**Background**
Contractors driving road and rail tunnels by drill and blast need a three-boom tunnel drilling jumbo: a wheeled rig with three drill booms and a basket boom for people. It drills the face, drives out before the blast and returns for the next round. Lost shifts cost the buyer far more than the rig, so this is a premium product in which availability comes before price. We expect to build 30 a year.

**Goals**
- Drill an arched face 12 m wide and 11 m high from one set-up, with three drills working at once.
- Drill 48 mm blast holes at least 4.5 m deep, and bolt holes square to walls and roof.
- Lift 450 kg of people and tools in the basket towards the crown, under a roof that stops a 1,365 J falling rock.
- Seat three operators under cover with a view of the whole face. The driver must see the road ahead and behind.
- Travel between faces under its own power at 12 km/h or more.

**Constraints**
- In travel order: at most 19 m long, 3.6 m wide, 4.2 m high and 50 t.
- Site supply is 380 V, 50 Hz, up to 70 m behind the rig. Connected motor power is 247 kW. The water tap is up to 50 m away.
- The floor is wet broken rock, with hollows of 120 mm under any one support.
- Grit, spray and falling stones are normal.
- Every boom must hold its position if power or a hose fails. Stop buttons must be within reach of everyone on the rig.
- Wear parts must be changeable underground with hand tools and a hoist.

The maker has a general heavy fabrication and machine shop with paint and assembly halls. The usual foundries, forges, extruders, moulders, platers, and hydraulic and electrical suppliers are within reach.

## Design

**1. The crown decides the layout**

With the feeds parked straight ahead, their tips stand 16.7 m from the bumper, so the face can't be nearer. To reach it with telescope and feed run out, a boom can rise to about 62°. The 6.35 m boom then gains 5.6 m, and the drill rides 1.0 m above its axis.

- *Fixed mounts.* At the centre boom's height of 2.27 m, this reaches 8.9 m. For 11 m, the mount would stand 4.4 m up, above the travel limit.
- *Longer booms.* Even with the telescope lengthened to match, they need 1.2 m more closed and 2.4 m more run out. That adds 31% to the lever at the root.
- *Lifting mounts (chosen).* Each side boom stands on a post, carried by a 1.9 m arm and a tie 900 mm above it. At 75° the mount is at 2.21 + 1.84 + 1.72 = 5.77 m, and the drill reaches 12.4 m.

The parallelogram keeps the post upright. The post only translates, so its cylinder lifts weight and doesn't feel the boom's swing. The 160 mm cylinder gives 422 kN × 0.39 m = 165 kN m near level.

An estimated 225 kN m pries on the arm's bushes. Over 354 mm between bush centres that is 636 kN, or 41 MPa on 120 × 130 mm of bronze. Section 2's safe-side load would make it 56 MPa. A roof hole adds 23 kN × 9.07 m = 209 kN m, which raises these to 79 and 94 MPa. That greased bronze bears this isn't shown: the tie's share has to be worked out before release, and the bushes enlarged if it is too small.

**2. Two cylinders for lift and swing**

A lift cylinder and a swing cylinder would each carry their axis alone. Two under the boom share both: equal strokes lift, opposite strokes swing. Together they push 844 kN.

Take a boom with its feed as 3.7 t, all of it at the look-out pin, 7.84 m out. This is an estimate on the safe side.

| Lift | Needed | Available |
|---|---|---|
| Level | 285 kN m | 471 kN m |
| +70° | 133 kN m | 201 kN m |
| −35°, with 23 kN of drill thrust and the feed rolled under | 350 kN m | 397 kN m |

A roof hole adds 23 kN at 8.38 m, which makes 477 kN m at level. At +70° the sum is 230 kN m, just what the reliefs hold. At full swing, one cylinder must hold an estimated 477 kN, and its relief opens at 482 kN. The safe-side load, with full thrust straight ahead, would make it about 570 kN. These poses are to be tested, and the feed extension's full 40 kN can't be used in them. So the controller works out the load on every boom and head cylinder from the sensors, and cuts the drill's and the extension's thrust to keep it under 90% of the relief: 434 kN for a root cylinder that pushes. At +70° this leaves the drill 17 kN. Where the weight alone asks for more, the pose is barred. The weights in this sum have to come from the weighed boom. Until then it is open how far the thrust falls in the other poses and which are barred, and holes there will take longer.

The head repeats the arrangement with 100 mm cylinders. Angle sensors on the pins let the controller keep the feed parallel.

**3. A telescope from ordinary tube**

The boom is a 240 mm square tube in a 300 mm one, both 16 mm S355. Hot-finished tube may stray 3 mm, so shims under the bronze pads set the play. Run out 1,600 mm, the pads remain 980 mm apart. A roof hole presses about 220 kN on the top one, so doublers stiffen the outer tube over both loaded pads.

**4. A long hole from a short cylinder**

A direct cylinder for 5.33 m of feed would be about 5.6 m closed and 10.9 m open, in a 6.86 m beam. Instead, a cylinder with 2,665 mm of stroke moves two sheaves, and ropes draw the drill twice as far.

At 150 bar it pushes 47 kN, which leaves 23 kN at the drill. Two 10 mm ropes of 85 kN share a 26 kN peak: a factor of six. A third rope returns the drill. The hose drum travels at half speed, and its own ropes take the pull off the hoses.

The beam is extruded 6063-T6 with four guide ribs under snap-on stainless strips. Ninety beams a year justify a section die. Our saw takes 6 m, so each beam is two welded lengths. The joint stays at least 1.18 m ahead of the holder's front guide blocks.

A rotary actuator rolls the feed ±180°, and the look-out cylinder turns it through 90° for bolt holes. With the feed square and run out, rolling needs about 16 kN m; the unit gives 18.6.

**5. Standing still and driving away**

The booms hang in front, so the front axle has twin tyres and the rear axle steers and rocks. The front jacks run out to 3.76 m apart. On flat floor they have 150 mm of stroke left, the rear ones 160 mm.

The cab rises 1.1 m on two columns for the view. Fixed at that height, its roof would break the travel limit.

A 162 kW diesel drives the wheels, since no cable spans the way between faces. At 2,160 rpm and 37:1, tyres of 1.37 m give 15 km/h.

**6. Power from behind**

Three 75 kW packs and two 11 kW motors make 247 kW. Separate packs let two drills continue if one pack fails.

The 100 m cable heats on its reel. It carries 430 A with one layer left, against an estimated 420 A rms for a full drilling cycle. The controller counts layers and runs fewer packs when more remain.

**7. Basket**

The basket telescope runs 2.9 m, and a cylinder keeps the floor level. The 6 mm roof has four ribs and stands on two telescopic posts. A cross beam carries their moment into the basket's webs.

**Making 30 a year**

- *Frame, tower, console arms and posts, lugs:* mostly profile-cut S355 plate, welded. Pin holes are bored. No forging or casting dies at this volume.
- *Booms, tail posts, outriggers:* sawn hollow section.
- *Housings, tank, hood:* laser-cut plate and folded sheet.
- *Cross links and universal blocks:* 42CrMo4, milled with two crossed bores.
- *Pins, bushes, sheaves:* turned, in 42CrMo4, phosphor bronze and C45.
- *Bought:* axles, engine, gearbox, cylinders, rotary actuators, rock drills, power packs, valves, switchgear, glass and seats.

**Assembly and service**

1. Weld the frame with its tower and tail walls.
2. Fit jacks, manifold, axles, gearbox, engine and shafts.
3. Fit the locker units, packs, tank, reels, cabinet and hood.
4. Fit the console arms, ties and posts, then the cab.
5. Build each boom outward from its plate. Slide each feed into its holder on the bench, fit its nose, and hang both on the boom.
6. Lay hoses and leads, fill, bleed and zero the sensors.

Hose bundles follow the arms, climb the posts and hang in loops beside the telescopes, in split clamps. Keeper plates or circlips hold the boom and console pins. The pads at the tube's mouth unscrew from outside; those at the tail need the inner tube drawn out. Strips unsnap once the guide blocks are off. Hatches reach the pumps and valve levers.

**Check against the brief**

- *Face 12 × 11 m:* met by geometry, at 15.7 m and 12.4 m. With all booms out to one side, the load-moment limit stops them early. Section 2's thrust limit may bar poses that the face needs; which ones is open until a boom is weighed.
- *Holes:* depth met. 5.33 m of feed less 84 mm to the face gives 5.25 m. The feed turns square for bolts, but not with full thrust everywhere: at 45° of head swing, a wall bolt asks 23 kN × 1.85 m = 43 kN m, and the head cylinders give 40 at most. Section 2's thrust limit covers this pose too, and leaves at most 19 kN. Bolting thrust and clearance are to be tested.
- *Basket:* 450 kg is the rating; to be load-tested. Its floor reaches 10.0 m. Straight out, it ends at 15.8 m, short of the face, so the feeds must be turned aside and the rig moved up for charging.
- *Falling rock:* to be tested. The roof's front edge should bend about 60 mm.
- *Operators' view:* three seats are provided; the view is to be tested.
- *Driver's view:* missed as yet. The tower hides the road, so the driver sees it only through cameras, and grit or a fault can blind them. Before release, the lenses need cleaning that works on the move. Which kind stands up to grit and spray has to be worked out and tried, and the model doesn't have it yet. The stop that follows is no substitute, since a smeared picture still runs. When the picture in the way of travel drops out or freezes, the controller shuts the throttle and sets the gearbox's spring brake within half a second. Its 3.2 kN m slow 42 t at 2 m/s², which makes 6.3 m from 15 km/h on the level, and more downhill. To get out before the blast, a guide walks ahead with the driving station's radio handset. While he holds its key, the rig can creep at up to 2 km/h, and it stops within 0.4 m when he lets go. Radio can set off electric detonators, so handset and station must keep the distance from them that the detonators' maker gives. Both stops are to be tested.
- *Speed:* met on a firm, level road, 15 km/h. There 162 kW gives 39 kN before losses, 9% of the weight, and rolling takes about 2 to 5%.
- *Length and height:* 16.8 m and 3.74 m at the cab roof. Packing four booms within this is to be tested.
- *Width:* 2.84 m over the tyres and about 3.2 m over the hose loops with straight booms; also to be tested.
- *Mass:* about 42 t, an estimate; to be weighed.
- *Supply:* 247 kW is connected, but missed at full load. The motors then draw 3 × 140 + 2 × 22 = 464 A, more than the cable's 430 A, so the controller sheds a pack if that lasts. Nor is the drilling cycle sure, as its estimated 420 A is only 2% lower. The current has to be measured with three drills at work, and the cable needs thicker cores if packs are shed. With one layer on the reel, about 80 m of cable is laid out. Nearer the supply, the spare length must lie on the floor to run all packs. The 60 m water hose reaches 50 m with only its last turns on the reel.
- *Hollows:* met, 150 mm at the worst jack.
- *Grit, spray and falling stones:* the telescopes have scrapers and the cabinet doors seals. These, and the open hose loops, are to be tested.
- *Holding and stops:* counterbalance or lock valves hold the booms. Buttons at the cabinet, stations and basket stop the packs, compressor, water pump and diesel. To be tested. People on the decks have no button within reach, so that need is missed: the stop loop must get more along both sides, which the model lacks.
- *Tie at 75°:* arm and tie close to 900 × cos 75° = 233 mm, so a swung boom loads them almost four times as hard as at level. Section 2's safe-side load, 4.85 m inward at full swing with the feed straight ahead, puts 756 kN on the tie, or 79 MPa on its bushes. Bar, pins and bushes have to be worked out for this before release. To be tested.
- *Underground service:* to be tested.
- *Price:* not costed.

design.py (build123d, millimetres) builds the pieces and their assembly, and ends with product, the parts list, where each made piece names the folder of its shop programs. Its other words: bodies: what moves as one, the first standing still; joins: how the copies of a body hold; joints: a tree, each at 0 in the pose drawn; loops: pins that close a linkage; couples: gears, screws, belts and cables; cables: drawn only; order: each copy with the way it comes from, and how far; show: about six seconds of the product at work; carries: the load of its use; yearly: how many are made in a year; spec: the ratings, loads, sizes and flows of such a product; drives: what moves each axis; tools: tool points with their payload. Part 1 of 8:

FILE: design.py
"""Tunnel drilling jumbo: three drill booms and a basket boom on a four-wheel carrier."""
import math
from collections import defaultdict, namedtuple

from build123d import *


def grid(xs, ys):
    return [(x, y) for x in xs for y in ys]


def pair(half, middle=0):
    return (middle - half, middle + half)


def polar(r, degrees):
    return (r * math.cos(math.radians(degrees)), r * math.sin(math.radians(degrees)))


def circle_of(count, d):
    return [polar(d / 2, (k + 0.5) * 360 / count) for k in range(count)]


# ---- Materials and finishes
S355, S235, DC01, ALLOY = "structural steel S355", "mild steel S235", "steel DC01", "alloy steel 42CrMo4"
BRONZE, ACETAL, STAINLESS, ALUMINIUM = "phosphor bronze", "acetal (POM)", "stainless steel 304", "aluminium 6063-T6"
YELLOW, BLUE, BLACK, GREY, DARK = "#e0ac1c paint", "#182452 paint", "#17171a paint", "#a4a8ad paint", "#3a3b40 paint"

# ---- Fits and fasteners
PLAY, PRESS, LEAD_IN = 0.08, 0.07, 1  # a pin under its bore, a bush over its seat, the chamfer on both
PITCH = {3: 0.5, 4: 0.7, 5: 0.8, 6: 1, 8: 1.25, 10: 1.5, 12: 1.75, 16: 2, 20: 2.5, 24: 3, 27: 3}  # ISO 261
CLEAR = {3: 3.4, 4: 4.5, 5: 5.5, 6: 6.6, 8: 9, 10: 11, 12: 13.5, 16: 17.5, 20: 22, 24: 26, 27: 30}  # ISO 273
CAP_HEAD = {3: (5.5, 2.5), 4: (7, 3), 5: (8.5, 4), 6: (10, 5), 8: (13, 6), 10: (16, 8), 12: (18, 10), 16: (24, 14), 20: (30, 17), 27: (40, 19)}  # ISO 4762: head, key
# All screws are grade 10.9, and are set with medium threadlocker.
CIRCLIP = {30: (28.6, 1.5), 40: (37.5, 1.75), 50: (47, 2), 60: (57, 2), 70: (67, 2.5), 80: (76.5, 2.5)}  # DIN 471: groove, thickness
PIN_HEAD, PIN_TAIL, END_PLAY = 8, 8, 0.5
TUBE_STRAY = 3  # a hot-finished section may be this much over or under its size, EN 10210
SHIM_RINGS = {40: ("Shim ring", 50), 70: ("Shim ring 70", 90), 80: ("Shim ring 80", 100), 120: ("Shim ring 120", 150)}  # DIN 988: by bore, the stack and its outside
FIT_GAP = 4  # on each side of a unit that is bolted between welded walls, filled with slotted shims
NIPPLE_THREAD, GREASE_GAP = 8, 10  # a nipple feeds the gap between two bushes
Ram = namedtuple("Ram", "bore rod stroke closed pin foot eye")  # a cylinder: closed is pin to pin, foot and eye are the widths there
OIL_BAR = 210

# ---- Frame; y counts from the bumper's rear face, and the rig stands on its jacks
WIDTH, DECK_Z, DECK_T, BUMPER_LOW, BUMPER_T, SKIRT_T = 2800, 1330, 20, 1045, 20, 10
TAIL_X, TAIL_HALF = 60, 890  # the tail housing stands off the middle, between a wide and a narrow reel
BELLY_Z, BELLY_SLOPE, BELLY_T = 680, 14, 12
RAIL_X, RAIL_T, RAIL_JOINT, NOSE_Y = 550, 30, 2420, 8410
RAIL_TOP, RAIL_IN, BELLY_TOP = DECK_Z - DECK_T, RAIL_X - RAIL_T, BUMPER_LOW + 15
BELLY_END = BUMPER_T + (BELLY_TOP - BELLY_Z) / math.tan(math.radians(BELLY_SLOPE))
WELL_Y, MAIN_DECK_Y, TOWER_Y, TOWER_GAP, TOWER_T = (330, 2260), (3960, 5600), 6170, 500, 50
TOWER_REAR, TOWER_FRONT = pair(TOWER_GAP / 2 + TOWER_T, TOWER_Y)
TAIL_LAMPS, LAMP_SCREWS, SIGN, SIGN_SCREWS = grid(pair(1200), [1140]), grid(pair(90), [0]), (705, 1143), grid(pair(170), [0])
TOW_EYES, TOW_OUT = (1110, 1251), 90  # the two jaws of the hitch; its pin is that of a boom head's universal block
MUDGUARD_Z, SHEET_T, SHEET_R = 1640, 4, 6
LOCKER_Y, LOCKER_T, LOCKER_X, PANEL_SCREWS = (3990, 5570), 6, 960, (4150, 4780, 5410)
LOCKER_UNITS, UNIT_SCREWS = (4300, 4850, 5300, 5075), grid(pair(220), [0])
FILLER_OUT, KNOB_Z, BRAKE_UNIT, CAMERA_Z = 250, 95, (4180, 800), 1230  # the fuel filler, the isolator's knob, the brake valve on the left rail
RAIL_TUBE, TUBE_BEND = (34, 3), 100
STEP_PATH = [(-250, 0), (-250, -280), (250, -280), (250, 0)]

# ---- Running gear
REAR_AXLE, WHEELBASE, AXLE_Z, TYRE_D, TYRE_W, RIM_D = 3110, 4200, 750, 1370, 380, 610  # tyres 14.00-24
FRONT_AXLE = REAR_AXLE + WHEELBASE
REAR_TYRE_X, TWIN_X, RIM_OFFSET, RIM_T, WHEEL_BOLTS = 1150, 1005, 225, 15, circle_of(8, 335)  # twins 450 apart, as ETRTO asks on a 10.00 rim
SEAT_Z, SEAT_T, SEAT_W, TRUNNION_Y, PAD_Y = 900, 40, 160, 400, 170
TRUNNION_BOLTS, AXLE_BOLTS = grid(pair(160), [0]), grid((-470, -390, 390, 470), [0])
KINGPIN_X, STEER_Y, STEER_Z, STEER_ARM_X, STEER_ROD_X, ROCK_RANGE = 960, -230, -130, 935, 470, (-8, 8)
STEER_BARREL_X, STEER_STROKE, STEER_RANGE = 290, 130, (-37, 33)  # the rod stops on its barrel with the inner wheel at 37 degrees and the outer at 33
AXLE_RATIO, GEARBOX_RATIO, DROP_Y = 18.5, 2, (4780, 4920)  # in top gear
CRANK_Z, ENGINE_Y, ENGINE_BOLTS, EXHAUST = 1170, (2430, 3440), grid(pair(400), (2560, 3300)), (3260, 1930)
RADIATOR_HALF, RADIATOR_TOP = 340, 2270
GEARBOX_Y, GEARBOX_BOLTS, SHAFT_BOLTS, PINION_Y = (4400, 5220), grid((4700, 5000), [1100]), circle_of(4, 128), 540

# ---- Jacks and outriggers
JACK_RAM, REAR_JACK_RAM = Ram(140, 100, 550, 0, 0, 0, 0), Ram(125, 90, 700, 0, 0, 0, 0)  # on a flat floor, 150 and 160 of stroke are left for levelling
JACK_OFF, JACK_DROP, JACK_ENDS, JACK_BOLTS = 150, 340, 130, grid(pair(180), pair(150))  # a barrel's mouth lies JACK_DROP under its pad's middle, and it is JACK_ENDS longer than its stroke
REAR_JACK, FRONT_JACK = (REAR_AXLE - 950, 930), (FRONT_AXLE + 950, 790)  # (y, z) of the pad's middle
OUTRIGGER_BOX, OUTRIGGER_FOOT, OUTRIGGER_BEAM = (-870, 1080), -800, (-720, 1090)
OUTRIGGER_WALL, JACK_PLATE_T, JACK_PAD, JACK_DUCT = 20, 40, (420, 380), (2300, 1245)
OUTRIGGER_RAM = Ram(63, 40, 600, 1000, 40, 262, 194)

# ---- Units on the tail deck and cab lift
PACK_X, PACK_Y, PACK_BOLTS = (TAIL_X - 560, TAIL_X, TAIL_X + 560), 1200, grid(pair(228), pair(184))  # IEC frame 280S
LIFT_Y, LIFT_SEAT_Z, COLUMN_X, COLUMN_D, COLUMN_TOP, LIFT_RAM_X = 3680, 880, 235, 100, 3275, 110
LIFT_RAM = Ram(63, 45, 1100, 1250, 0, 0, 0)
DECK_DUCTS, LAMP_DUCT, NOSE_DUCT_Y, RAIL_DUCTS = grid(pair(430), [2340]), (150, 1200), 8020, grid((4200, 5430), [1150])
PUMP_WELL, DECK_STUDS, CAB_DUCTS = (-450, 1600, 450, 2080), [(TAIL_X - 280, 860), (120, 4150)], (4150, 4950)  # the well lets cooling air in, and hands to the pumps

# ---- Tail housing
WALL_T, EAVES_Z, ROOF_Z, ROOF_EDGE_Y, HOOD_END = 16, 2485, 2840, 140, 3450
ROOF_LINE = [(ROOF_EDGE_Y, EAVES_Z), (ROOF_EDGE_Y, 2572), (520, 2572), (900, ROOF_Z - SHEET_T / 2), (WELL_Y[1], ROOF_Z - SHEET_T / 2)]
ROOF_SCREWS, HOOD_SCREWS = (1000, 1580), (1800, 2150, 2500)
VALVE_BAY, ROOF_HATCH_SCREWS, HATCH_LAP = (1965, 2175), (1980, 2160), 30  # the hatch over the tank valves' levers
HATCH_AT, HATCH, HATCH_SCREWS = (2000, 1535), (340, 290), grid(pair(185), [0]) + grid([0], pair(160))  # beside the outer pumps
HOOD_DOORWAY, HOOD_HANDLE, PARTITION_Y, HOSE_NOTCH = (2520, 1760, 3132, 2728), (3114, 2150), 2424, (-700, -570, 1715)
POST, POST_X, POST_Y, PROP, PROP_X, PROP_TOP = 100, 777, 250, 80, 905, 1660
TANK_Y, TANK_Z, TANK_END_T, TANK_SCREWS = (1050, 1950), (2290, 2760), 15, grid((1015, 1985), (2350, 2700))  # 720 L, filled with 600
FILTER_Y, LID_T, SUCTION_X, SUCTION_Y, WALL_UNIT = 1275, 10, (*PACK_X, -220), 1850, (2120, 2350)  # a baffle parts the return from the suction
SOCKET_D, SOCKET_L, STAND_PIPE, COCK_L = 70, 70, 50, 150  # the suction sockets stand above the settled dirt, and the drain's lies flush
OIL_DRAIN_X, DRAIN_OUTLET, COCK_STEM, COCK_LEVER = 280, (250, 400), 140, 250  # the outlet counts along the belly plate, and a drum fits under it
TANK_PORTS = [(x - TAIL_X, SUCTION_Y, STAND_PIPE) for x in SUCTION_X] + [(OIL_DRAIN_X, SUCTION_Y, SHEET_T / 2)]
TANK_COVERS, TANK_COVER_SCREWS, GASKET_GAP, LEVEL_SWITCH = [(-450, 1275), (450, 1725)], circle_of(6, 340), 2.5, (-200, 1750)
TANK_HALF, HOOD_HALF = TAIL_HALF - WALL_T - FIT_GAP - TANK_END_T, TAIL_HALF + FIT_GAP

# ---- Reels and their roller guides
REEL_Y, REEL_Z, REEL_D, REEL_GAP, DISC_D, DISC_T, SPOKES, SPOKE_ROOT = 1330, 2110, 1800, 100, 1200, 12, 8, 520
SPOKE_TUBE, RING_W, RING_D, DRUM_T = (27, 2.5), 20, 1480, 4
Reel = namedtuple("Reel", "name width core line layers guide")  # layers: those left on while the rig drills; guide: its frame's inner and outer edge, from the tail's middle
CABLE_REEL, WATER_REEL = Reel("Cable", 420, 1020, 64, 1, (975, 1440)), Reel("Water", 315, 920, 60, 2, (960, 1325))
DRIVE_BOLTS, HUB_BOLTS, COVER_SCREWS = circle_of(4, 320), circle_of(6, 180), circle_of(4, 340)
GUIDE_Z, GUIDE_BAR, GUIDE_H_CLEAR, GUIDE_POST_T, ROLLER_IN, SPINDLE_D = 2060, (80, 40), 465, 15, 50, 25
STEM_X, STEM_TOP = PROP_X + 50, 1925  # the outer edge of a guide bracket's stem, which has a rib

# ---- Switch cabinet; places on its doors count from the tail's middle
CABINET_HALF, CABINET_Y, CABINET_Z, CABINET_T, DOOR_Z, HINGE_OFF = 685, (200, 620), (1400, 2470), 2, (1428, 2440), 8
PLINTH_W, PLINTH_Y, PLINTH_SCREWS, MOUNT_Y, MOUNT_T = 140, (250, 575), pair(630), 580, 10  # the plinths lie under the frame, the mounting plate and the back, and reach past both ends
SILL_W, SILL_IN, STAY_X, STAY_W, STAY_SCREWS = 85, 30, pair(600), 80, pair(22)
SILL_SCREWS, TAIL_BEAM_Z = (PLINTH_Y[0] + SILL_IN, PLINTH_Y[1] - SILL_IN), EAVES_Z + 40
SEAL_W, SEAL_H, SEAL_GAP, SEAL_OFF = 12, 7, 5, 5  # door seals: foam squeezed from 7 to 5
DOOR_DEPTH, DOOR_MIDDLE = SHEET_T + SEAL_GAP, sum(DOOR_Z) / 2
FRAME_Y, OPENING, OPENING_X, EARTH_STUD = CABINET_Y[0] + DOOR_DEPTH, (612, 968), (338, -350), (595, 1650)
LATCH_DEPTH, CAM_T, CAM_REACH = DOOR_DEPTH + SHEET_T + 0.1, 4, 35
PANEL_HOLE = 22.5  # IEC 60947-5-1
METERS, SELECTOR = grid((-440, -250), (2047, 2203)), (-170, 1870)
LAMPS, BUTTONS = grid(range(172, 513, 85), [2200]), grid(range(172, 513, 85), [2111]) + grid((172, 342, 427), [1536])
STOP_BUTTON, DOOR_HANDLE = (557, 1536), (50, 1845)
WARNING_PLATE, STARTER_X = (-535, 1740), (-160, 140, 345)
GEAR = {"Main breaker": ((210, 280, 150), [(-540, 2200)]), "Motor starter": ((200, 330, 190), grid(STARTER_X, [2180])), "Small starter": ((55, 190, 130), grid((-160, -90), [1690])),
        "Power supply": ((130, 130, 125), [(520, 2270)]), "Safety relay": ((90, 110, 115), [(520, 2020)]), "Rig controller": ((240, 160, 55), [(215, 1690)]),
        "Transformer": ((400, 360, 260), [(-400, 1730)]), "Cab breaker": ((36, 90, 75), [(62, 1690)]), "Earth bar": ((30, 120, 30), [EARTH_STUD])}  # size and places on the mounting plate
BUSBAR, BUSBAR_AT, BUSBAR_SCREWS, POLE_PITCH = (950, 50, 130), (-150, 2430), grid((-350, 0, 350), [-38]), 70
BOARD, BOARD_AT, BOARD_HOLES, STANDOFF = (192, 96, 1.6), (475, 1760), grid((-91, -27, 27, 91), pair(43)), 10
INLET_X, CHANNEL_X, TERMINAL_Y = -76, range(-54, 73, 18), 31  # the board's terminals
SUPPLY_GLAND, MOTOR_GLAND_Z, TRUNK_GLAND = (-335, 2110), 1890, (280, 1462)  # each faces a free run: over the motors, or between them
GLANDS = {"Supply gland": (75, [SUPPLY_GLAND]), "Motor gland": (50, grid(STARTER_X, [MOTOR_GLAND_Z])), "Trunk gland": (75, grid(pair(TRUNK_GLAND[0]), TRUNK_GLAND[1:]))}
TRUNK_WAYS = [(*polar(r, first + 120 * k), d) for r, first, d in ((19, 90, 20), (25, 30, 10)) for k in range(3)] + [(0, 0, 10)]

# ---- Cab, raised
CAB_HALF, CAB_REAR, CAB_FLOOR, BELT_Z, CAB_EAVES, CAB_TOP = 1050, 3800, 2900, 3660, 4670, 4900
CAB_NOSE, CAB_RAKE, FLOOR_T, CAB_ROOF_T, CAB_POST, CAB_POST_Y, CAB_VISOR = 5540, 10, 10, 8, 80, 5260, 5590
CAB_BROW = CAB_NOSE - (CAB_EAVES - BELT_Z) * math.tan(math.radians(CAB_RAKE))
ROOF_REAR = CAB_REAR - 12
SCREEN_L = (CAB_EAVES - BELT_Z) / math.cos(math.radians(CAB_RAKE))
DOORWAY, GLASS_T, GLASS_LAP, CAB_HANDLE, DOOR_LAP = (4500, 2970, 5200, 4610), 6, 15, (5182, 3600), 25
GRAB_TUBE, GRAB_BEND, GRAB_AT, PULL_Z = (22, 2), 44, (5285, 3380), 3420  # a rail beside each door, and one inside it as its pull
GRAB_PATH = [(-250, 0), (-250, 90), (250, 90), (250, 0)]
WINDOWS = {"Rear pane": (-330, 3810, 935, 4635), "Quarter pane": (-935, 3810, -400, 4080), "Side pane": (3930, 3810, 4420, 4590),
           "Door pane": (4580, 3740, 5120, 4530), "Windscreen": (-960, 70, 960, 970)}
COOLER, COOLER_SIZE, COOLER_SCREWS = (-705, 4370), (690, 480, 250), grid(pair(220), pair(170))
REAR_LAMPS, FRONT_LAMPS, WIPER = grid(pair(510), [4755]), grid((-850, -300, 300, 850), [4770]), (385, 4705)
LEAD_ABOVE, VISOR_DUCT, VISOR_DUCT_D, FRONT_WIPER = 22, (-800, SCREEN_L + 130), 18, (268, 1040)
PEDALS, PEDAL_SCREWS, CAB_STUD = (280, 5190), grid([-10], pair(60)), (120, 4950)
DRAIN_X, TRAY_H, GUTTER_Z, GUTTER_W = -620, 30, 4770, 50  # the air conditioner's drain hose and tray, and the gutter along each side of the roof
STATION_X, STATION_Y, CHAIR_Y, FLOOR_SCREWS, GUARD_BARS = (-640, 0, 640), 5200, 4480, grid(pair(110), [0]), range(-875, 876, 350)
CARRIAGE_Z, CARRIAGE_T, CARRIAGE_HALF, FORK_T, COLUMN_SEAT, YOKE_T = (2560, 3230), 40, 330, 20, 110, 25

# ---- Console: an arm and a tie keep each post upright; places on a post count outward and up from its arm pin
ARM_PIVOT, ARM_L, TIE_ABOVE, CONSOLE_RANGE = (330, 2210), 1900, 900, (-62, 75)
ARM_BOX, ARM_T, ARM_R, TIE_BOSS, TIE_BAR = (370, 160, 20), 50, 140, 140, (50, 120)
PIVOT_PIN, PIVOT_SEAT, PIVOT_BUSH_L, ARM_BOSS, BOSS_L = 120, 136, 130, 180, TOWER_GAP - 10 - 2 * TUBE_STRAY  # a boom run right out pries on these bushes with 225 kN m: 41 MPa
PIVOT_PLAY = 0.25  # two thousandths of the pin, for long greased bushes
ARM_BOX_START, ARM_SENSOR = ARM_BOSS / 2 + 2, (1100, -70)
CONSOLE_FOOT, CONSOLE_EYE, TOWER_TOP, TOWER_CORE_Z = (170, 770), (382, -120), 3260, 2110
CONSOLE_RAM = Ram(160, 90, 750, 1070, 80, *(fork - 1 - 2 * TUBE_STRAY for fork in (TOWER_GAP, ARM_BOX[0])))  # one stage
CONSOLE_GRIP, ARM_GRIP, ARM_PIN_TAIL = TOWER_GAP + 2 * TOWER_T, ARM_BOX[0] + 2 * ARM_T, 6.5
POST_OUT, POST_IN, POST_TOP, POST_BOX, POST_BOX_Z, POST_MOUNT = 195, -400, 1935, 100, 260, (-105, 1720)
CENTRE_MOUNT, BASKET_MOUNT = (150, 2270), (-510, 3200)
VALVE_AT, TOWER_VALVES, SECTION_W = (-250, 1530), [(-140, 2660), (140, 2660), (0, 1720)], 44  # on the tower: basket boom, centre boom, consoles and front jacks
BANK_HALF, BOOM_BANK_HALF = 9 * SECTION_W // 2, 11 * SECTION_W // 2  # a drill boom has a section for each of its ten axes, and one for percussion
VALVE_SCREWS, BOOM_VALVE_SCREWS = (grid([0], pair(half + 27)) for half in (BANK_HALF, BOOM_BANK_HALF))
MANIFOLD, MANIFOLD_TOP, JUNCTION_X, JUNCTION_SCREWS = (800, 110, 175), RAIL_TOP - 60, 455, grid(pair(25), [-130])
MANIFOLD_SCREWS, REAR_DUCT, FRONT_DUCT, TOWER_RIB_Z = grid(pair(350), [-130]), (0, 1400, 110), (0, 1200, 110), 3230
FLUSH_VALVE, FLUSH_X, FLUSH_SCREWS = (130, 110, 80), 226, grid(pair(82), [0])  # one for each drill, on the manifold's back
FRAME_SENSOR, REAR_CAMERA_X = (-300, 1450), -250  # the carrier's inclinometer on the tower, and the camera in the bumper
LOW_DUCTS, LOW_DUCT_D = grid(pair(440), [800]), 76  # for the front brakes' hose and the leads to the nose
VALVE_COVER_H, VALVE_COVER_SCREWS = 720, grid(pair(134), range(-300, 301, 150))
CLAMP_AT, CLAMP_SIZE, BUNDLE = (48, 1590), (300, 125, 130), [-72 + 48 * k for k in range(6)]
LIGHT_X, POLE_L, LIGHT_GUARD, LIGHT_SCREWS = -205, 410, (380, 280, 70), grid(pair(110), [0])

# ---- Boom joints; a boom's frame has y along it and its origin on the swing pin
MAIN_PIN, MAIN_SEAT, MAIN_BUSH_L, THRUST_D, THRUST_T = 80, 92, 60, 120, 4.5
LINK_REACH, LINK_SIZE, FORK, LUG_T, LUG_R, LUG_REACH = 180, 170, 180, 50, 95, 170
MAIN_GRIP = FORK + 2 * LUG_T
KEEPER_T, KEEPER_BITE, KEEPER_SCREWS, PIN_NOSE = 10, 12, grid([60], pair(30)), 22
SENSOR_H, MAGNET_GAP, MAGNET_H, SENSOR_ARM_SCREWS = 26, 2, 12, grid([150], pair(10))
SENSOR_ARM_H = (MAIN_GRIP - LINK_SIZE) / 2 + PIN_NOSE + SENSOR_H + MAGNET_GAP + MAGNET_H
Gimbal = namedtuple("Gimbal", "pin seat reach size lug_t lug_r")  # a universal block: two pins, reach apart
ROOT_GIMBAL, HEAD_GIMBAL, PRONG_T = Gimbal(60, 70, 115, 130, 50, 75), Gimbal(50, 60, 110, 90, 40, 50), 25
BALL_WALL, BALL_W, ROOT_CHEEK_T, HEAD_CHEEK_T = 13, 76, 30, 20  # a rod eye's ball, with a wide inner ring
BOOM_PLATE_T, BOOM_PLATE_W, BOOM_PLATE_Z = 40, 600, (-695, 200)
BOOM_BOLTS = grid(pair(235), (150, 40, -200, -340))
BOOM_DOWELS, DOWEL_D, DOWEL_SHANK = grid([0], (-215, -615)), 80, 70  # they take the plate's twist at full swing without friction, 150 kN m: 375 kN each
HEAD_PLATE_T = 30
SWING_RANGE, LIFT_RANGE = (-45, 45), (-35, 70)  # the controller cuts the corners where both are at their ends
ROOT_RAM, HEAD_RAM = Ram(160, 90, 1050, 1380, 80, 0, 40), Ram(100, 56, 790, 1070, 70, 0, 40)  # the root pair holds the boom and the feed's thrust at 45 degrees of swing

# ---- Telescope; lengths count from the lift pin
OUTER, INNER, TUBE_WALL = 300, 240, 16
BOOM_L, EAR_REACH, TUBE_CAP_T, OUTER_L, INNER_START = 4750, 280, 20, 2880, 400  # run right out, the pads are 980 apart
TUBE_START = EAR_REACH + TUBE_CAP_T
INNER_L = BOOM_L - TUBE_START - INNER_START
Tripod = namedtuple("Tripod", "name ram gimbal half stance ahead drop reach below cheek cheek_t")  # a cylinder pair: feet at +-stance, ahead and drop, eyes at +-half, reach and below
ROOT = Tripod("Root", ROOT_RAM, ROOT_GIMBAL, OUTER / 2 + ROOT_CHEEK_T + BALL_W / 2, 270, 60, 560, 1810, 420, 380, ROOT_CHEEK_T)
HEAD = Tripod("Head", HEAD_RAM, HEAD_GIMBAL, *[INNER / 2 + HEAD_CHEEK_T + BALL_W / 2] * 2, -90, 365, 1415, 280, 220, HEAD_CHEEK_T)
RAM_PIN, TELESCOPE_FOOT, INNER_PIN_TAIL = 40, 355, 4.5
TELESCOPE_RAM = Ram(90, 63, 1600, 3200, RAM_PIN, OUTER - 2 * (TUBE_WALL + TUBE_STRAY), INNER - 2 * (TUBE_WALL + TUBE_STRAY))
PAD_T, PAD_W, PAD_L, PAD_IN, PAD_SCREWS = 10.5, 180, 190, 100, grid(pair(50), [0])
PAD_PEGS, PEG_D, PEG_ENDS = grid([0], pair(50)), 30, (-12, 7.5)  # a tail pad's pegs end 3 under its sliding face
TOP_DOUBLER, TOP_DOUBLER_Y, MOUTH_DOUBLER = (230, 1200, 16), 1900, (270, 400, 25)  # a roof hole at full reach presses 220 kN on the top pad: 160 MPa
SHIM_T = 3  # under each pad, picked from 0 to 6 thick to leave 0.5 of play; the pads' tracks are masked from paint, and greased
COLLAR, COLLAR_T, SCRAPER_T, WASHER_T, SCRAPER_SCREWS = 380, 20, 8, 2, grid(pair(172), [100])
SADDLE, SADDLE_Y, SADDLE_HOSES, HOSE_D = (300, 30, 20), (480, 880), (-90, -30, 30, 90), 44
SHELL_H, SADDLE_SCREWS = 36, grid(pair(135), [0])  # a split clamp on each saddle
SADDLE_AXIS = OUTER / 2 + SADDLE[2] + SHELL_H

# ---- Roll-over and feed holder; the holder's frame has its origin on the look-out pin
ROLL_D, ROLL_L, ROLL_FLANGE, ROLL_FOOT_T, ROLL_VALVE = 279, 859, 287, 30, 185  # sized for the feed stood square to the boom and run right out: 16 kN m
ROLL_HOLES, ROLL_FOOT_BOLTS = circle_of(12, 240), circle_of(8, 380)
ROLL_BOLTS = [(x, z) for x, z in ROLL_HOLES if abs(z) > 60]  # the other four holes lie behind the cheeks
BRACKET_T, FLANGE_T, BRACKET_FORK, LOOKOUT_PIN, LOOKOUT_SENSOR_TURN = 35, 25, 240, (250, 460), 45
BRACKET_GRIP = BRACKET_FORK + 2 * BRACKET_T
LOOKOUT_FOOT, LOOKOUT_EYE, LOOKOUT_RANGE = (85, 280), (-850, -20), (-90, 5)
HOLDER_Y, HOLDER_GAP, HOLDER_T, HOLDER_BOSS, BEAM_ABOVE, HOLDER_GUIDES = (-920, 1250), 170, 15, 130, 310, (-760, 1090)
HOLDER_GRIP = HOLDER_GAP + 2 * HOLDER_T
LOOKOUT_RAM = Ram(110, 56, 390, 670, RAM_PIN, BRACKET_FORK - 1, HOLDER_GAP - 1)
SHEAVE_PIN, SHEAVE_SEAT, SHEAVE_W, SHEAVE_GAP, SHEAVE_CHEEK_T = 30, 38, 30, 31, 12
SHEAVE_GRIP = SHEAVE_GAP + 2 * SHEAVE_CHEEK_T
EXTENSION_RAM, EXTENSION_FOOT = Ram(80, 63, 1800, 2250, SHEAVE_PIN, HOLDER_GAP - 1, SHEAVE_W), (300, 117)  # 40 kN each way; run out, it buckles at 150

# ---- Feed; its frame has its origin in the middle of the beam's rear end
BEAM_L, RIB_X, RIB_Z, RIB_FACE, RIB_R, BEAM_SIDE, BEAM_TOP, TRACK_X, TRACK_Z = 6860, 100, 96, 18, 2, 82, 99, 73, 25.5
BEAM_JOINT = 6000  # the saw takes 6 m, so the beam is two welded lengths
BEAM_SCREWS, STRIP_T = grid(pair(85), pair(RIB_Z)), 0.8
GUIDE_L, GUIDE_H, GUIDE_X, GUIDE_SCREWS, GUIDE_PLAY = 240, 60, 120, pair(80), 0.25
SLED_Z, SLED_T, SLED_W = RIB_Z + GUIDE_H / 2, 16, 290
END_T, END_W, END_H, PULLEY_OUT = 20, 290, 250, 137
ROPE_D, ROPE_TOP, ROPE_LOW, ROPE_APART = 10, 114, -80, 28  # compacted rope, 85 kN; two of them feed, six times the 26 kN peak, and one returns
GROOVES, RIM_OVER, KEEPER_D = pair(6.5), 7.5, 14
PULLEY_Z, PULLEY_RIM = (ROPE_TOP + ROPE_LOW) / 2, (ROPE_TOP - ROPE_LOW) / 2 + RIM_OVER
ROPE_KEEPERS = [(PULLEY_OUT + y, PULLEY_Z + z) for y, z in (polar(PULLEY_RIM + 1.5 + KEEPER_D / 2, turn) for turn in pair(50))]  # inside the beam, its walls keep the ropes on
SWAGE_D, SWAGE_L, SWAGE_GRIP, ROPE_HEAD, GRIP_RING_T, ROPE_WAY = 18, 70, 65, (26, 12), 0.5, 28  # a rope is threaded stud first
DEAD_END_X, DEAD_END_THREAD, STUD_THROUGH, NUT_H = 50, 240, 100, 14.8  # 170 of take-up on each feed rope, and 80 on the return rope
ROPE_SPRING = dict(wire=5.5, outer=36, active_coils=11, free_length=140, fitted_length=90)  # 1.5 kN, and still 0.7 while the feed ropes stretch their 26 mm
SPRING_SLEEVE, SPRING_SEAT_T = 24, 6
FEED_STROKE = 5330  # drawn right back, the bit stands 84 behind the tip of the face pad, and 34 behind its steel disc
FEED_RAM, FEED_RAM_SCREWS = Ram(63, 45, FEED_STROKE // 2, 2890, 24, 120, 0), grid(pair(46), [0])
FEED_PORTS, FEED_PLUG, PORT_HOLE = (50, 120), 190, 36  # from the beam's nose: the cylinder's two ports and its transducer's plug, each behind a hole of its own
PORT_THREAD, PORT_DEPTH, ELBOW_OUT, ELBOW_ARM, ELBOW_TURN = dict(d=22, pitch=1.5), 14, 60, 35, 40  # ISO 6149
CARRIER_L, CARRIER_T, CARRIER_SHEAVES, SLIPPER_T, SLIPPER_SEAT = 480, 50, (170, 350), 15, 8
CARRIER_HALF = TRACK_X - 0.5 - SLIPPER_T
DRILL_L, DRILL_AXIS, DRILL_Y, CRADLE_TAIL, CRADLE_GUIDES, DRILL_BOLTS = 1008, 88, 860, -430, pair(300), grid(pair(88), pair(150))
ROD_Z = SLED_Z + SLED_T + DRILL_AXIS
DRILL_FOOT_T, DRILL_NOSE, SHANK_OUT, COUPLING_D, COUPLING_L, ROD_L, BIT_D = 24, 550, 115, 55, 190, 5525, 48  # T38 shank, hexagon 35 rod, R32 bit
STEADY_Y, STEADY_SEAT, DRUM_Y, DRUM_PIN, DRUM_D, DRUM_H, DRUM_GROOVES = 4070, 60, GUIDE_L / 2, 50, 296, 226, (57, 123, 189)
DRILL_HOSE_D, DRUM_LAY = 28, 136  # two compact DN19 hoses lie in each groove, on a root over their least bend radius, 120
DRUM_BACK, BULKHEAD_Y, BULKHEAD_X, BULKHEAD_SCREWS = 60, 3700, 215, grid(pair(55), pair(44))
GUARD_SCREWS, NOSE_L, DRUM_SEAT, TOW_SCREWS, TOW_BOX = pair(60), 260, 15, pair(30), (40, 40, 4)
STEADY_AHEAD, NOSE_STEADY, CRADLE_NOSE = 240, 170, STEADY_Y - GUIDE_L / 2 - FEED_RAM.stroke - DRILL_Y  # the cradle's nose meets the middle sled at full stroke
HAUL_X, HAUL_Z = 135, SLED_Z + SLED_T + DRUM_SEAT + SHEAVE_W / 2  # the sheave that hauls the sleds back
TOW_LUG, TOW_STUD, HAUL_END = (-120, CRADLE_TAIL + 15), (190, 138), (220, 166)  # ends of the tow rope on cradle and bulkhead, and of the haul rope on the bulkhead
HOSE_Z = [z for groove in DRUM_GROOVES for z in pair(DRILL_HOSE_D / 2 + 0.5, SLED_Z + SLED_T + DRUM_SEAT + groove)]
HOSE_PORTS = list(zip(pair(17, BULKHEAD_X) * 3, HOSE_Z))

# ---- Basket boom and basket; the basket's frame has its origin on the levelling pin
BASKET_BOOM_L, BASKET_OUTER_L, BASKET_LIFT_RANGE = 4900, 3880, (-30, 60)
BASKET_RAM = TELESCOPE_RAM._replace(bore=100, rod=80, stroke=2900, closed=4100)
LEVEL_FOOT, LEVEL_EYE = (-200, 170), (130, 885)
BASKET_HALF, BASKET_Y, BASKET_FLOOR, BASKET_FLOOR_T, BAR, RAIL_H, TOE_H = 580, (250, 1150), 50, 5, 40, 1100, 150
# The canopy stands on two telescopic posts, and is drawn lowered; its heights count from the floor. A 1365 J rock on its front edge bends the ribs by 60.
CANOPY_X, CANOPY_H, CANOPY_T, CANOPY_EAVES, CANOPY_RIB, CANOPY_RAIL_Z = (-180, 470), 1750, 6, 80, (80, 25), 1330
CANOPY_SLEEVE, CANOPY_POST = (100, 5, 1560), (80, 6, 1250)  # size, wall and length
CANOPY_Y, CANOPY_LOW = BASKET_Y[0] - SHEET_T - CANOPY_SLEEVE[0] / 2, CANOPY_H - CANOPY_POST[2]
CANOPY_RAM, CANOPY_FOOT, CANOPY_BEAM_Z = Ram(40, 25, 400, 620, 30, 87, 65), 430, 100
BUTTON_D, BUTTON_T, BUTTON_Z = 50, 4.5, (50, 610)  # the posts' guides, faced to suit the tubes
SLEEVE, SLEEVE_L = 50, 80
CONTROL_AT, CONTROL_SCREWS, BACK_EDGE = (290, 900), grid(pair(110), [0]), -190

# ---- Hoses and cables. One hose is drawn for a cylinder's or motor's two, and six for the bundle of a boom
BUNDLE_Y, PILOT_D, BRAKE_HOSE_D, SIGNAL_D, WIRE_D, MOTOR_LEAD_D, CORE_D, EARTH = TOWER_REAR - 90, 20, 16, 10, 6, 36, 24, "#7fa52b plastic"
CANOPY_HOSE_D, FLUSH_HOSE = 12, 3
SOCKET, BRACKET_SOCKET = (grip / 2 + PIN_NOSE + 14 for grip in (MAIN_GRIP, BRACKET_GRIP))  # an angle sensor's socket, from the middle of its pin

# ---- The pose at the face
Pose = namedtuple("Pose", "swing lift out tilt turn roll lookout extension")
POSES = {"right": Pose(-24, 6, 1500, -1.5, 22, -12, 0, 700), "left": Pose(26, 3, 1500, 1.5, -21, -13, 0, 700), "centre": Pose(-4.5, 38, 1350, -35, 3.5, -3, 0, 1500)}
CONSOLE_ANGLES, BASKET_POSE = {"right": -7, "left": -10.5}, (15, 22.5, 1400)


# ======== Sketches and features that the pieces share
RIGHT, LEFT, FRONT, BACK, UP, DOWN = (Vector(v) for v in [(1, 0, 0), (-1, 0, 0), (0, 1, 0), (0, -1, 0), (0, 0, 1), (0, 0, -1)])
SIDES, HANDS, CUT = (1, -1), ((1, "right"), (-1, "left")), Mode.SUBTRACT
PIECES = {}


def title(function):
    return function.__name__[5:].replace("_", " ").capitalize()


def made(material, finish, **more):
    """Enters a made piece in the parts list."""
    def enter(function):
        PIECES[title(function)] = {"folder": function.__name__[5:], "material": material, "finish": finish, **more}
        return function
    return enter


def bought(name, finish=None, kg=None, material="steel", **more):
    """Enters a bought piece in the parts list."""
    def enter(function):
        PIECES[title(function)] = {"bought": name, **({"finish": finish, "material": material} if finish else {}), **({"grams": round(kg * 1000)} if kg else {}), **more}
        return function
    return enter


def thread(d, start, end, male=True, pitch=None):
    return {"male": male, "d": d, "pitch": pitch or PITCH[d], "from": list(start), "to": list(end)}


def contour(corners):
    """A closed line, anticlockwise, through corners (x, y) and round circles (x, y, r); a negative r is a hollow."""
    rounds = [(Vector(c[0], c[1]), c[2] if len(c) > 2 else 0) for c in corners]
    runs = []
    for (a, ra), (b, rb) in zip(rounds, rounds[1:] + rounds[:1]):
        out = (b - a).normalized().rotate(Axis.Z, -math.degrees(math.acos((ra - rb) / (b - a).length)))
        runs.append((a + out * ra, b + out * rb))
    edges = []
    for (start, end), (following, _) in zip(runs, runs[1:] + runs[:1]):
        edges.append(Edge.make_line(start, end))
        if (following - end).length > 1e-6:
            edges.append(Edge.make_tangent_arc(end, end - start, following))
    return Wire(edges)


def profile(outline, *openings):
    """A sketch. Its outline and each opening is a list of corners, or a circle (x, y, d)."""
    wires = [contour(o) if isinstance(o, list) else Wire.make_circle(o[2] / 2, Plane((o[0], o[1], 0))) for o in (outline, *openings)]
    return Face(wires[0], wires[1:])


def rect(x0, y0, x1, y1, r=0):
    return [(x0 + r, y0 + r, r), (x1 - r, y0 + r, r), (x1 - r, y1 - r, r), (x0 + r, y1 - r, r)]


def centred(w, h, r=0, x=0, y=0):
    return rect(x - w / 2, y - h / 2, x + w / 2, y + h / 2, r)


def symmetric(half):
    """The right half of an outline, from the bottom up, and its mirror image."""
    return half + [(-c[0], *c[1:]) for c in reversed(half) if c[0]]


def shifted(pattern, places):
    """A pattern, repeated at each of the places."""
    return [(x + u, y + v) for x, y in places for u, v in pattern]


def holes(d, places):
    return [(x, y, d) for x, y in places]


def box_section(w, h, wall):
    """Hot-finished hollow section, EN 10210."""
    return profile(centred(w, h, 2 * wall), centred(w - 2 * wall, h - 2 * wall, wall))


def round_section(d, wall=0):
    return profile((0, 0, d), *[(0, 0, d - 2 * wall)] * bool(wall))


def bent_tube(tube, corners, radius):
    """A round tube (d, wall) bent through corners in the xy plane."""
    with BuildPart() as p:
        with BuildLine() as path:
            FilletPolyline(*corners, radius=radius)
        sweep(Plane(corners[0], z_dir=Vector(corners[1]) - Vector(corners[0])) * round_section(*tube), path.wire())
    return p.part


def half_hoop(tube, d):
    with BuildPart() as p:
        revolve(Plane.XZ * Pos(d / 2, 0) * round_section(*tube), Axis.Z, 180)
    return p.part


def folded(line, t, r):
    """The section of a sheet, t thick, that follows a middle line and is bent to the inside radius r."""
    points = [Vector(p) for p in line]
    ways = [(b - a).normalized() for a, b in zip(points, points[1:])]
    right, left = [], []
    for corner, a, b in zip(points[1:], ways, ways[1:]):
        centre = corner + (b - a).normalized() * (r + t / 2) / math.cos(math.radians(a.get_angle(b) / 2))
        radii = (r + t, -r) if a.cross(b).Z > 0 else (-r, r + t)
        right.append((centre.X, centre.Y, radii[0]))
        left.insert(0, (centre.X, centre.Y, radii[1]))
    edge = lambda k, s: tuple(points[k] + ways[k].rotate(Axis.Z, -90 * s) * t / 2)[:2]
    return profile([edge(0, 1), *right, edge(-1, 1), edge(-1, -1), *left, edge(0, -1)])


def along(way, x=0, y=0, z=0):
    """A place whose z axis points that way."""
    return Location(Plane((x, y, z), x_dir=FRONT if abs(way.X) > 0.9 else RIGHT, z_dir=way))


def side(x, y=0, z=0):
    """The place of a plate that is drawn in (y, z)."""
    return along(RIGHT, x, y, z)


def cross(y, x=0, z=0):
    """The place of a plate that is drawn in (x, z)."""
    return along(BACK, x, y, z)


def half_section(corners):
    """The sketch (r, z) of a turned piece."""
    return Plane.XZ * profile(corners)


def block(xs, ys, zs, r=0, mode=Mode.ADD):
    """Feature: a block between two values of x, y and z, its edges rounded to r."""
    box = Solid.make_box(*(abs(b - a) for a, b in (xs, ys, zs)), Plane((min(xs), min(ys), min(zs))))
    add(box.fillet(r, box.edges()) if r else box, mode=mode)


def boss(d, x, y, z, mode=Mode.ADD):
    """Feature: a round of diameter d along whichever of x, y and z is a (from, to) pair."""
    start, end = (Vector(*(v[k] if isinstance(v, tuple) else v for v in (x, y, z))) for k in (0, 1))
    add(Solid.make_cylinder(d / 2, (end - start).length, Plane(start, z_dir=end - start)), mode=mode)


def bore(d, x, y, z):
    boss(d, x, y, z, CUT)


def tapped(d, depth, at):
    """Feature: a blind tapped hole under the place at, drilled four pitches deeper than its thread."""
    core, floor = (d - PITCH[d]) / 2, depth + 4 * PITCH[d]
    section = half_section([(0, 0), (0, -floor - core * math.tan(math.radians(31))), (core, -floor), (core, -depth), (d / 2, -depth), (d / 2, 0)])
    add(at * Solid.revolve(section, 360, Axis.Z), mode=CUT)


def grease_way(at, depth):
    """Feature: a nipple's thread under the place at, drilled through to a bore whose axis lies that deep."""
    d = NIPPLE_THREAD
    for across, deep in ((d, d), (d - PITCH[d], depth)):
        add(at * Solid.make_cylinder(across / 2, deep, Plane.XY.offset(-deep)), mode=CUT)


def under(d):
    """The place of the nipple on a round boss."""
    return cross(-d / 2)


def sleeve_section(inner, outer, length, c=LEAD_IN):
    a, b = inner / 2, outer / 2
    return half_section([(a, -c), (a, c - length), (a + c, -length), (b - c, -length), (b, c - length), (b, -c), (b - c, 0), (a + c, 0)])


def flanged_section(inner, outer, length, flange, t, c=LEAD_IN):
    a, b = inner / 2, outer / 2
    return half_section([(a, t - c), (a, c - length), (a + c, -length), (b - c, -length), (b, c - length), (b, 0), (flange / 2, 0), (flange / 2, t), (a + c, t)])


def pin_section(d, grip, high=PIN_HEAD, tail=PIN_TAIL):
    """A headed pin with a DIN 471 groove beyond its grip."""
    r, head, (groove, ring), c = (d - PLAY) / 2, d / 2 + 4, CIRCLIP[d], LEAD_IN
    near, far = -grip - END_PLAY, -grip - END_PLAY - ring - 0.15
    end = -grip - tail - 2
    return half_section([(0, end), (r - c, end), (r, end + c), (r, far), (groove / 2, far), (groove / 2, near), (r, near), (r, 0), (head, 0), (head, high - c), (head - c, high), (0, high)])


def cap_screw(d, length):
    head, key = CAP_HEAD[d]
    with BuildPart() as p:
        boss(head, 0, 0, (0, d))
        boss(d, 0, 0, (-length, 0))
        extrude(Pos(0, 0, d) * profile(circle_of(6, key / math.cos(math.pi / 6))), -d / 2, mode=CUT)
    return p.part


def hex_nut(d, across, high):
    with BuildPart() as p:
        extrude(profile(circle_of(6, across / math.cos(math.pi / 6)), (0, 0, d)), high)
    return p.part


def circlip(d):
    groove, t = CIRCLIP[d]
    with BuildPart() as p:
        extrude(profile((0, 0, d + 9), (0, 0, groove)), t)
        block(pair(2), (0, d), (0, t), mode=CUT)
    return p.part


MEASURING = "with counterbalance valve and CAN length transducer"
STEADIED = "with counterbalance valve, CAN length transducer and polymer steady on the gland"


def ram_name(ram, kind="with counterbalance valve"):
    return f"hydraulic cylinder {ram.bore}/{ram.rod} x {ram.stroke}, {OIL_BAR} bar, {kind}"


def push(ram):
    return OIL_BAR / 10 * math.pi / 4 * ram.bore ** 2


def pull(ram):
    return push(ram) * (1 - (ram.rod / ram.bore) ** 2)


def gland_of(ram):
    mouth = ram.closed - ram.pin - 25
    return mouth - 45, mouth


def ram_tube(ram, start, valve=1):
    """Features of a cylinder along y: tube, gland, valve block and feed pipe."""
    (gland, mouth), outer = gland_of(ram), ram.bore * 1.2
    boss(outer, 0, (start, mouth), 0)
    if valve:
        middle = (start + mouth) / 2
        block(pair(25), pair(45, middle), (0, valve * (outer / 2 + 30)))
        block(pair(14), (gland - 30, gland), (0, valve * (outer / 2 + 24)))
        boss(14, 0, (middle, mouth - 60), valve * (outer / 2 + 12))
    bore(ram.bore, 0, (mouth - ram.stroke - 100, gland), 0)
    bore(ram.rod + 0.2, 0, (gland, mouth), 0)


def ram_piston(ram, end):
    """Features of a piston rod that ends at y = end: rod and piston."""
    crown = -ram.pin - ram.stroke - 124.8
    boss(ram.rod, 0, (crown, end), 0)
    boss(ram.bore - 0.2, 0, (crown, crown + 54.6), 0)


def eye_barrel(ram, valve=1, hub=1.7, steady=False):
    """A barrel with a cross tube for its pin. A steady on the gland slides in the inner tube, and halves the length that can buckle."""
    with BuildPart() as p:
        boss(ram.pin * hub, pair(ram.foot / 2), 0, 0)
        block(pair(min(ram.foot, ram.bore * 0.8) / 2 - 1), (0, ram.pin + 15), pair(ram.pin * 0.6))
        if steady:
            boss(ram.eye, 0, gland_of(ram), 0)
        ram_tube(ram, ram.pin + 10, valve)
        bore(ram.pin, pair(ram.foot / 2), 0, 0)
    return p.part


def eye_rod(ram):
    with BuildPart() as p:
        boss(ram.pin * 1.7, pair(ram.eye / 2), 0, 0)
        block(pair(min(ram.eye, ram.rod * 0.7) / 2 - 1), (-ram.pin - 20, 0), pair(ram.rod * 0.33))
        ram_piston(ram, -ram.pin - 15 if ram.eye < ram.rod else 0)
        bore(ram.pin, pair(ram.eye / 2), 0, 0)
    return p.part


# ======== Frame
@made(S355, BLUE)
def make_tail_rail():
    outline = [(BUMPER_T, RAIL_TOP), (BUMPER_T, BELLY_TOP), (BELLY_END, BELLY_Z), (RAIL_JOINT, BELLY_Z), (RAIL_JOINT, RAIL_TOP)]
    with BuildPart() as p:
        extrude(profile(outline, *holes(CLEAR[20], shifted(JACK_BOLTS, [REAR_JACK])), *holes(50, [LAMP_DUCT, JACK_DUCT])), RAIL_T / 2, both=True)
    return p.part


@made(S355, BLUE)
def make_chassis_rail():
    box_y, box_top = FRONT_JACK[0] - OUTER / 2, FRONT_JACK[1] + OUTER
    arch = [(REAR_AXLE - 330, BELLY_Z), (REAR_AXLE - 170, 900, -80), (REAR_AXLE + 170, 900, -80), (REAR_AXLE + 330, BELLY_Z)]
    notch = [(FRONT_AXLE - 170, BELLY_Z), (FRONT_AXLE - 90, 840, -50), (FRONT_AXLE + 90, 840, -50), (FRONT_AXLE + 170, BELLY_Z)]
    nose = [(box_y, box_top - 2 * OUTER + 30), (box_y, box_top), (NOSE_Y, box_top), (NOSE_Y, RAIL_TOP)]
    with BuildPart() as p:
        outline = [(RAIL_JOINT, RAIL_TOP), (RAIL_JOINT, BELLY_Z), *arch, *notch, *nose]
        extrude(profile(outline, *holes(CLEAR[20], GEARBOX_BOLTS), *holes(160, RAIL_DUCTS), *holes(10, shifted([(b, a) for a, b in VALVE_SCREWS], [BRAKE_UNIT]))), RAIL_T / 2, both=True)
    return p.part


@made(S355, BLUE)
def make_tail_deck():
    edge, (left, right), (near, far) = WIDTH / 2 - SKIRT_T, pair(TAIL_HALF + 20, TAIL_X), WELL_Y
    round_jack = lambda x, r=90: [(x + r, far), (x, REAR_JACK[0], -r), (x - r, far)]
    outline = [(edge, BUMPER_T), (edge, near), (right, near), (right, far), *round_jack(RAIL_X + JACK_OFF), (RAIL_X, far), (RAIL_X, MAIN_DECK_Y[0]),
               (-RAIL_X, MAIN_DECK_Y[0]), (-RAIL_X, far), *round_jack(-RAIL_X - JACK_OFF), (left, far), (left, near), (-edge, near), (-edge, BUMPER_T)]
    engine = [rect(-310, ENGINE_Y[0] - 15, 310, ENGINE_Y[1] + 45, 30), *holes(20, ENGINE_BOLTS)]
    lift = [*holes(COLUMN_D + 0.3, grid(pair(COLUMN_X), [LIFT_Y])), *holes(100, grid(pair(LIFT_RAM_X), [LIFT_Y]))]
    with BuildPart() as p:
        extrude(profile(outline, *engine, *lift, *holes(20, shifted(PACK_BOLTS, grid(PACK_X, [PACK_Y]))), *[centred(170, 220, 30, x, y - 30) for x, y in DECK_DUCTS], rect(*PUMP_WELL, 60)), DECK_T / 2, both=True)
    return p.part


@made(S355, BLUE)
def make_main_deck():
    edge, (near, far) = WIDTH / 2 - SKIRT_T, MAIN_DECK_Y
    outline = symmetric([(edge, near), (edge, far), (RAIL_X, far), (RAIL_X, TOWER_REAR)])
    with BuildPart() as p:
        extrude(profile(outline, centred(980, 210, 40, y=TOWER_REAR - 150), (0, CAB_DUCTS[0], 100), (-LOCKER_X - FILLER_OUT, LOCKER_UNITS[0], 140), *holes(10, grid(pair(edge - 40), PANEL_SCREWS))), DECK_T / 2, both=True)
    return p.part


@made(S355, BLUE)
def make_nose_deck():
    with BuildPart() as p:
        extrude(profile(rect(-RAIL_X, TOWER_FRONT, RAIL_X, NOSE_Y), (0, NOSE_DUCT_Y, 110)), DECK_T / 2, both=True)
    return p.part


@made(S355, BLUE)
def make_nose_plate():
    with BuildPart() as p:
        extrude(profile(rect(-RAIL_X - 20, FRONT_JACK[1] + OUTER - 60, RAIL_X + 20, DECK_Z + 20, 20), (0, CAMERA_Z, 12), (0, CAMERA_Z + LEAD_ABOVE, 15)), RAIL_T / 2, both=True)
    return p.part


@bought("wide-angle Ethernet camera 24 V, IP69K, with M12 stud", "black plastic", 0.4, "aluminium", threads=[thread(12, (0, 0, 0), (0, 0, -20))])
def make_camera():
    with BuildPart() as p:
        boss(70, 0, 0, (0, 55))
        bore(40, 0, 0, (48, 55))
        boss(12, 0, 0, (-20, 0))
    return p.part


@made(S355, BLUE)
def make_bumper():
    lamps = [*holes(CLEAR[8], shifted(LAMP_SCREWS, TAIL_LAMPS)), *holes(26, TAIL_LAMPS)]
    camera = [(REAR_CAMERA_X, CAMERA_Z, 12), (REAR_CAMERA_X, CAMERA_Z + LEAD_ABOVE, 15)]
    with BuildPart() as p:
        extrude(profile(rect(-WIDTH / 2, BUMPER_LOW, WIDTH / 2, DECK_Z, 12), *lamps, *camera, *holes(8, shifted(SIGN_SCREWS, [SIGN]))), BUMPER_T / 2, both=True)
    return p.part

@made(S355, BLUE)
def make_tow_eye():
    with BuildPart() as p:
        extrude(profile([(130, 0), (-130, 0), (0, -TOW_OUT, 60)], (0, -TOW_OUT, HEAD_GIMBAL.pin + 1)), RAIL_T / 2, both=True)
    return p.part


@made("aluminium 5052-H32", "aluminium")
def make_sign_plate():
    with BuildPart() as p:
        extrude(profile(centred(380, 165, 8), *holes(CLEAR[8], SIGN_SCREWS)), 1, both=True)
    return p.part


@made(S355, BLUE)
def make_skirt():
    with BuildPart() as p:
        extrude(profile([(BUMPER_T, DECK_Z), (BUMPER_T, BUMPER_LOW), (BELLY_END, BELLY_Z - 15), (2000, BELLY_Z - 15), (WELL_Y[1], 1000), (WELL_Y[1], DECK_Z)]), SKIRT_T / 2, both=True)
    return p.part


@made(S355, BLUE)
def make_belly_plate():
    with BuildPart() as p:
        extrude(profile(rect(SKIRT_T - WIDTH / 2, 4, WIDTH / 2 - SKIRT_T, 1560), *holes(60, grid(pair(1150), [1450])), (*DRAIN_OUTLET, SOCKET_D + 0.4)), BELLY_T / 2, both=True)
    return p.part


@made(S355, BLUE)
def make_axle_seat():
    with BuildPart() as p:
        extrude(profile(centred(2 * RAIL_IN, SEAT_W), *holes(20, AXLE_BOLTS)), SEAT_T / 2, both=True)
    return p.part


@made(S355, BLUE)
def make_trunnion_seat():
    with BuildPart() as p:
        extrude(profile(centred(2 * RAIL_IN, SEAT_W), *holes(20, TRUNNION_BOLTS)), SEAT_T / 2, both=True)
    return p.part


@made(S355, BLUE)
def make_lift_seat():
    with BuildPart() as p:
        extrude(profile(centred(2 * RAIL_IN, SEAT_W), *holes(CLEAR[16], grid(pair(LIFT_RAM_X), [0])), *holes(CLEAR[20], grid(pair(COLUMN_X), [0]))), SEAT_T / 2, both=True)
    return p.part


@made(S355, BLUE)
def make_rear_mudguard():
    z, low, half = MUDGUARD_Z - LOCKER_T / 2, DECK_Z - 80, REAR_AXLE - WELL_Y[1] - 10
    with BuildPart() as p:
        extrude(folded([(-half, low), (-half, z), (half - 350, z), (half, low + 60)], LOCKER_T, 2 * LOCKER_T), (WIDTH / 2 - RAIL_X) / 2, both=True)
    return p.part


@made(S355, BLUE)
def make_wheel_wall():
    half = REAR_AXLE - WELL_Y[1] - 7
    with BuildPart() as p:
        extrude(profile([(-half, DECK_Z), (half - 20, DECK_Z), (half - 350, MUDGUARD_Z), (-half, MUDGUARD_Z)]), LOCKER_T / 2, both=True)
    return p.part


@made(S355, BLUE)
def make_front_mudguard():
    with BuildPart() as p:
        extrude(folded([(-740, 1150), (-380, 1490), (380, 1490), (740, 1150)], LOCKER_T, 2 * LOCKER_T), (WIDTH / 2 - RAIL_X) / 2, both=True)
    return p.part


@made(S355, BLUE)
def make_locker():
    (near, far), z = LOCKER_Y, BELLY_Z + LOCKER_T / 2
    with BuildPart() as p:
        extrude(folded([(near, RAIL_TOP), (near, z), (far, z), (far, RAIL_TOP)], LOCKER_T, 2 * LOCKER_T), LOCKER_X - RAIL_X, both=True)
        for across, y in shifted(UNIT_SCREWS, grid([0], LOCKER_UNITS)):
            bore(CLEAR[12], y, pair(LOCKER_T, z), across)
    return p.part


@made(S235, BLUE)
def make_locker_panel():
    x, z, middle = WIDTH / 2 - SHEET_T / 2, DECK_Z + SHEET_T / 2, sum(LOCKER_Y) / 2
    with BuildPart() as p:
        extrude(folded([(x, BELLY_Z), (x, z), (x - 80, z)], SHEET_T, SHEET_R), LOCKER_Y[1] - middle, both=True)
        for y in PANEL_SCREWS:
            bore(CLEAR[10], WIDTH / 2 - SKIRT_T - 40, pair(SHEET_T, z), y - middle)
        for high, y in grid(range(820, 1220, 55), pair(500)):  # vents
            block(pair(SHEET_T, x), pair(10, high), pair(170, y), mode=CUT)
        for high in (780, 1060):  # footholds
            block(pair(SHEET_T, x), pair(55, high), pair(180), mode=CUT)
        bore(64, pair(SHEET_T, x), BELLY_Z + LOCKER_T + KNOB_Z, LOCKER_UNITS[3] - middle)
    return p.part


@made(S235, YELLOW)
def make_step():
    return bent_tube(RAIL_TUBE, STEP_PATH, TUBE_BEND)


@bought("LED tail, stop and reversing lamp 24 V 8 W, with reversing alarm", "#4a2a2a plastic", 0.8, "PC")
def make_tail_lamp():
    with BuildPart() as p:
        extrude(profile(centred(260, 100, 15)), 30)
        for x in (-85, 0, 85):
            boss(70, x, 0, (30, 36))
        for x, y in LAMP_SCREWS:
            bore(8, x, y, (0, 16))
    return p.part


# ======== Running gear
@bought("mining tyre 14.00-24, 28 ply", "black rubber", 150, "rubber NR")
def make_tyre():
    r, half, bead, lugs = TYRE_D / 2, TYRE_W / 2, RIM_D / 2 - 7, 18  # the beads are stretched onto the rim
    with BuildPart() as p:
        revolve(half_section([(bead, -140), (bead + 47, -140), (470, -half), (r - 60, -half), (r, 45 - half), (r, half - 45), (r - 60, half), (470, half), (bead + 47, 140), (bead, 140)]), Axis.Z)
        for s in SIDES:
            with Locations((0, 0, s * 115)), PolarLocations(r, lugs, start_angle=s * 90 / lugs):
                Box(70, 60, 200, mode=CUT)
    return p.part


@bought("wheel rim 10.00-24, 8 holes on 335", YELLOW, 85)
def make_rim():
    bead, face = RIM_D / 2, RIM_OFFSET
    with BuildPart() as p:
        revolve(half_section([(bead - 12, -152), (bead + 35, -152), (bead + 35, -140), (bead, -140), (bead, 140), (bead + 35, 140), (bead + 35, 152), (bead - 12, 152),
                              (225, face), (140.5, face), (140.5, face - RIM_T), (220, face - RIM_T), (bead - 12, 132)]), Axis.Z)
        for x, y in WHEEL_BOLTS:
            bore(CLEAR[20], x, y, (0, face))
    return p.part


FRONT_AXLE_UNIT = "rigid planetary drive axle 18.5:1, 35 t, with differential lock and wet disc brakes"
REAR_AXLE_UNIT = "steering planetary drive axle 18.5:1, 16 t, with trunnions, steering cylinder and wet disc brakes"
HUB_FACE, REAR_HUB_FACE = TWIN_X - RIM_T, REAR_TYRE_X + RIM_OFFSET - RIM_T - KINGPIN_X


def wheel_hub(shaft):
    """A hub whose wheel face is z = 0, with its half shaft."""
    with BuildPart() as p:
        boss(400, 0, 0, (-170, 0))
        boss(280, 0, 0, (0, 60))
        boss(70, 0, 0, (-shaft, 0))
        for x, y in WHEEL_BOLTS:
            bore(20, x, y, (-45, 0))
    return p.part


def drive_flange(shaft, both=False):
    """A companion flange whose face is z = 0, on its shaft."""
    with BuildPart() as p:
        boss(60, 0, 0, (-shaft, 0))
        for z in (-25, -shaft)[:1 + both]:
            extrude(Pos(0, 0, z) * profile((0, 0, 160), *holes(12, SHAFT_BOLTS)), 25)
    return p.part


@bought(FRONT_AXLE_UNIT, BLACK, 1350, "cast iron")
def make_front_axle():
    end = HUB_FACE - 170.2
    with BuildPart() as p:
        boss(230, pair(end), 0, 0)
        block(pair(230), (-240, 200), (-200, 135), 70)
        boss(190, 0, (25.2 - PINION_Y, 0), 0)
        for s in SIDES:
            boss(380, (s * 640, s * end), 0, 0)
            block((s * 350, s * 510), pair(PAD_Y + 50), (SEAT_Z - AXLE_Z - 40, SEAT_Z - AXLE_Z))
        for x, y in shifted(AXLE_BOLTS, grid([0], pair(PAD_Y))):
            bore(CLEAR[20], x, y, (0, 200))
        bore(70.2, pair(end), 0, 0)
        bore(60.2, 0, (-PINION_Y, 0), 0)
    return p.part


@bought(FRONT_AXLE_UNIT, BLACK, 220)
def make_front_hub():
    return wheel_hub(HUB_FACE - 1)


@bought(FRONT_AXLE_UNIT, "steel", 20)
def make_front_pinion():
    return drive_flange(PINION_Y - 36)


@bought(REAR_AXLE_UNIT, BLACK, 750, "cast iron")
def make_rear_axle():
    with BuildPart() as p:
        boss(200, pair(KINGPIN_X - 150), 0, 0)
        block(pair(220), pair(190), pair(150), 60)
        boss(150, 0, (-TRUNNION_Y - 70, PINION_Y - 25.2), 0)
        boss(110, pair(STEER_BARREL_X), STEER_Y, STEER_Z)
        for s in SIDES:
            block((s * 700, s * KINGPIN_X), pair(45), pair(70))
            boss(130, s * KINGPIN_X, 0, pair(80))
            boss(60, s * KINGPIN_X, 0, pair(150))
            block((s * (KINGPIN_X - 40), s * (KINGPIN_X + 70)), pair(70), pair(38), mode=CUT)  # room for the drive joint
        bore(50.2, pair(STEER_BARREL_X), STEER_Y, STEER_Z)
        bore(50.2, pair(KINGPIN_X), 0, 0)
        bore(60.2, 0, (0, PINION_Y), 0)
    return p.part
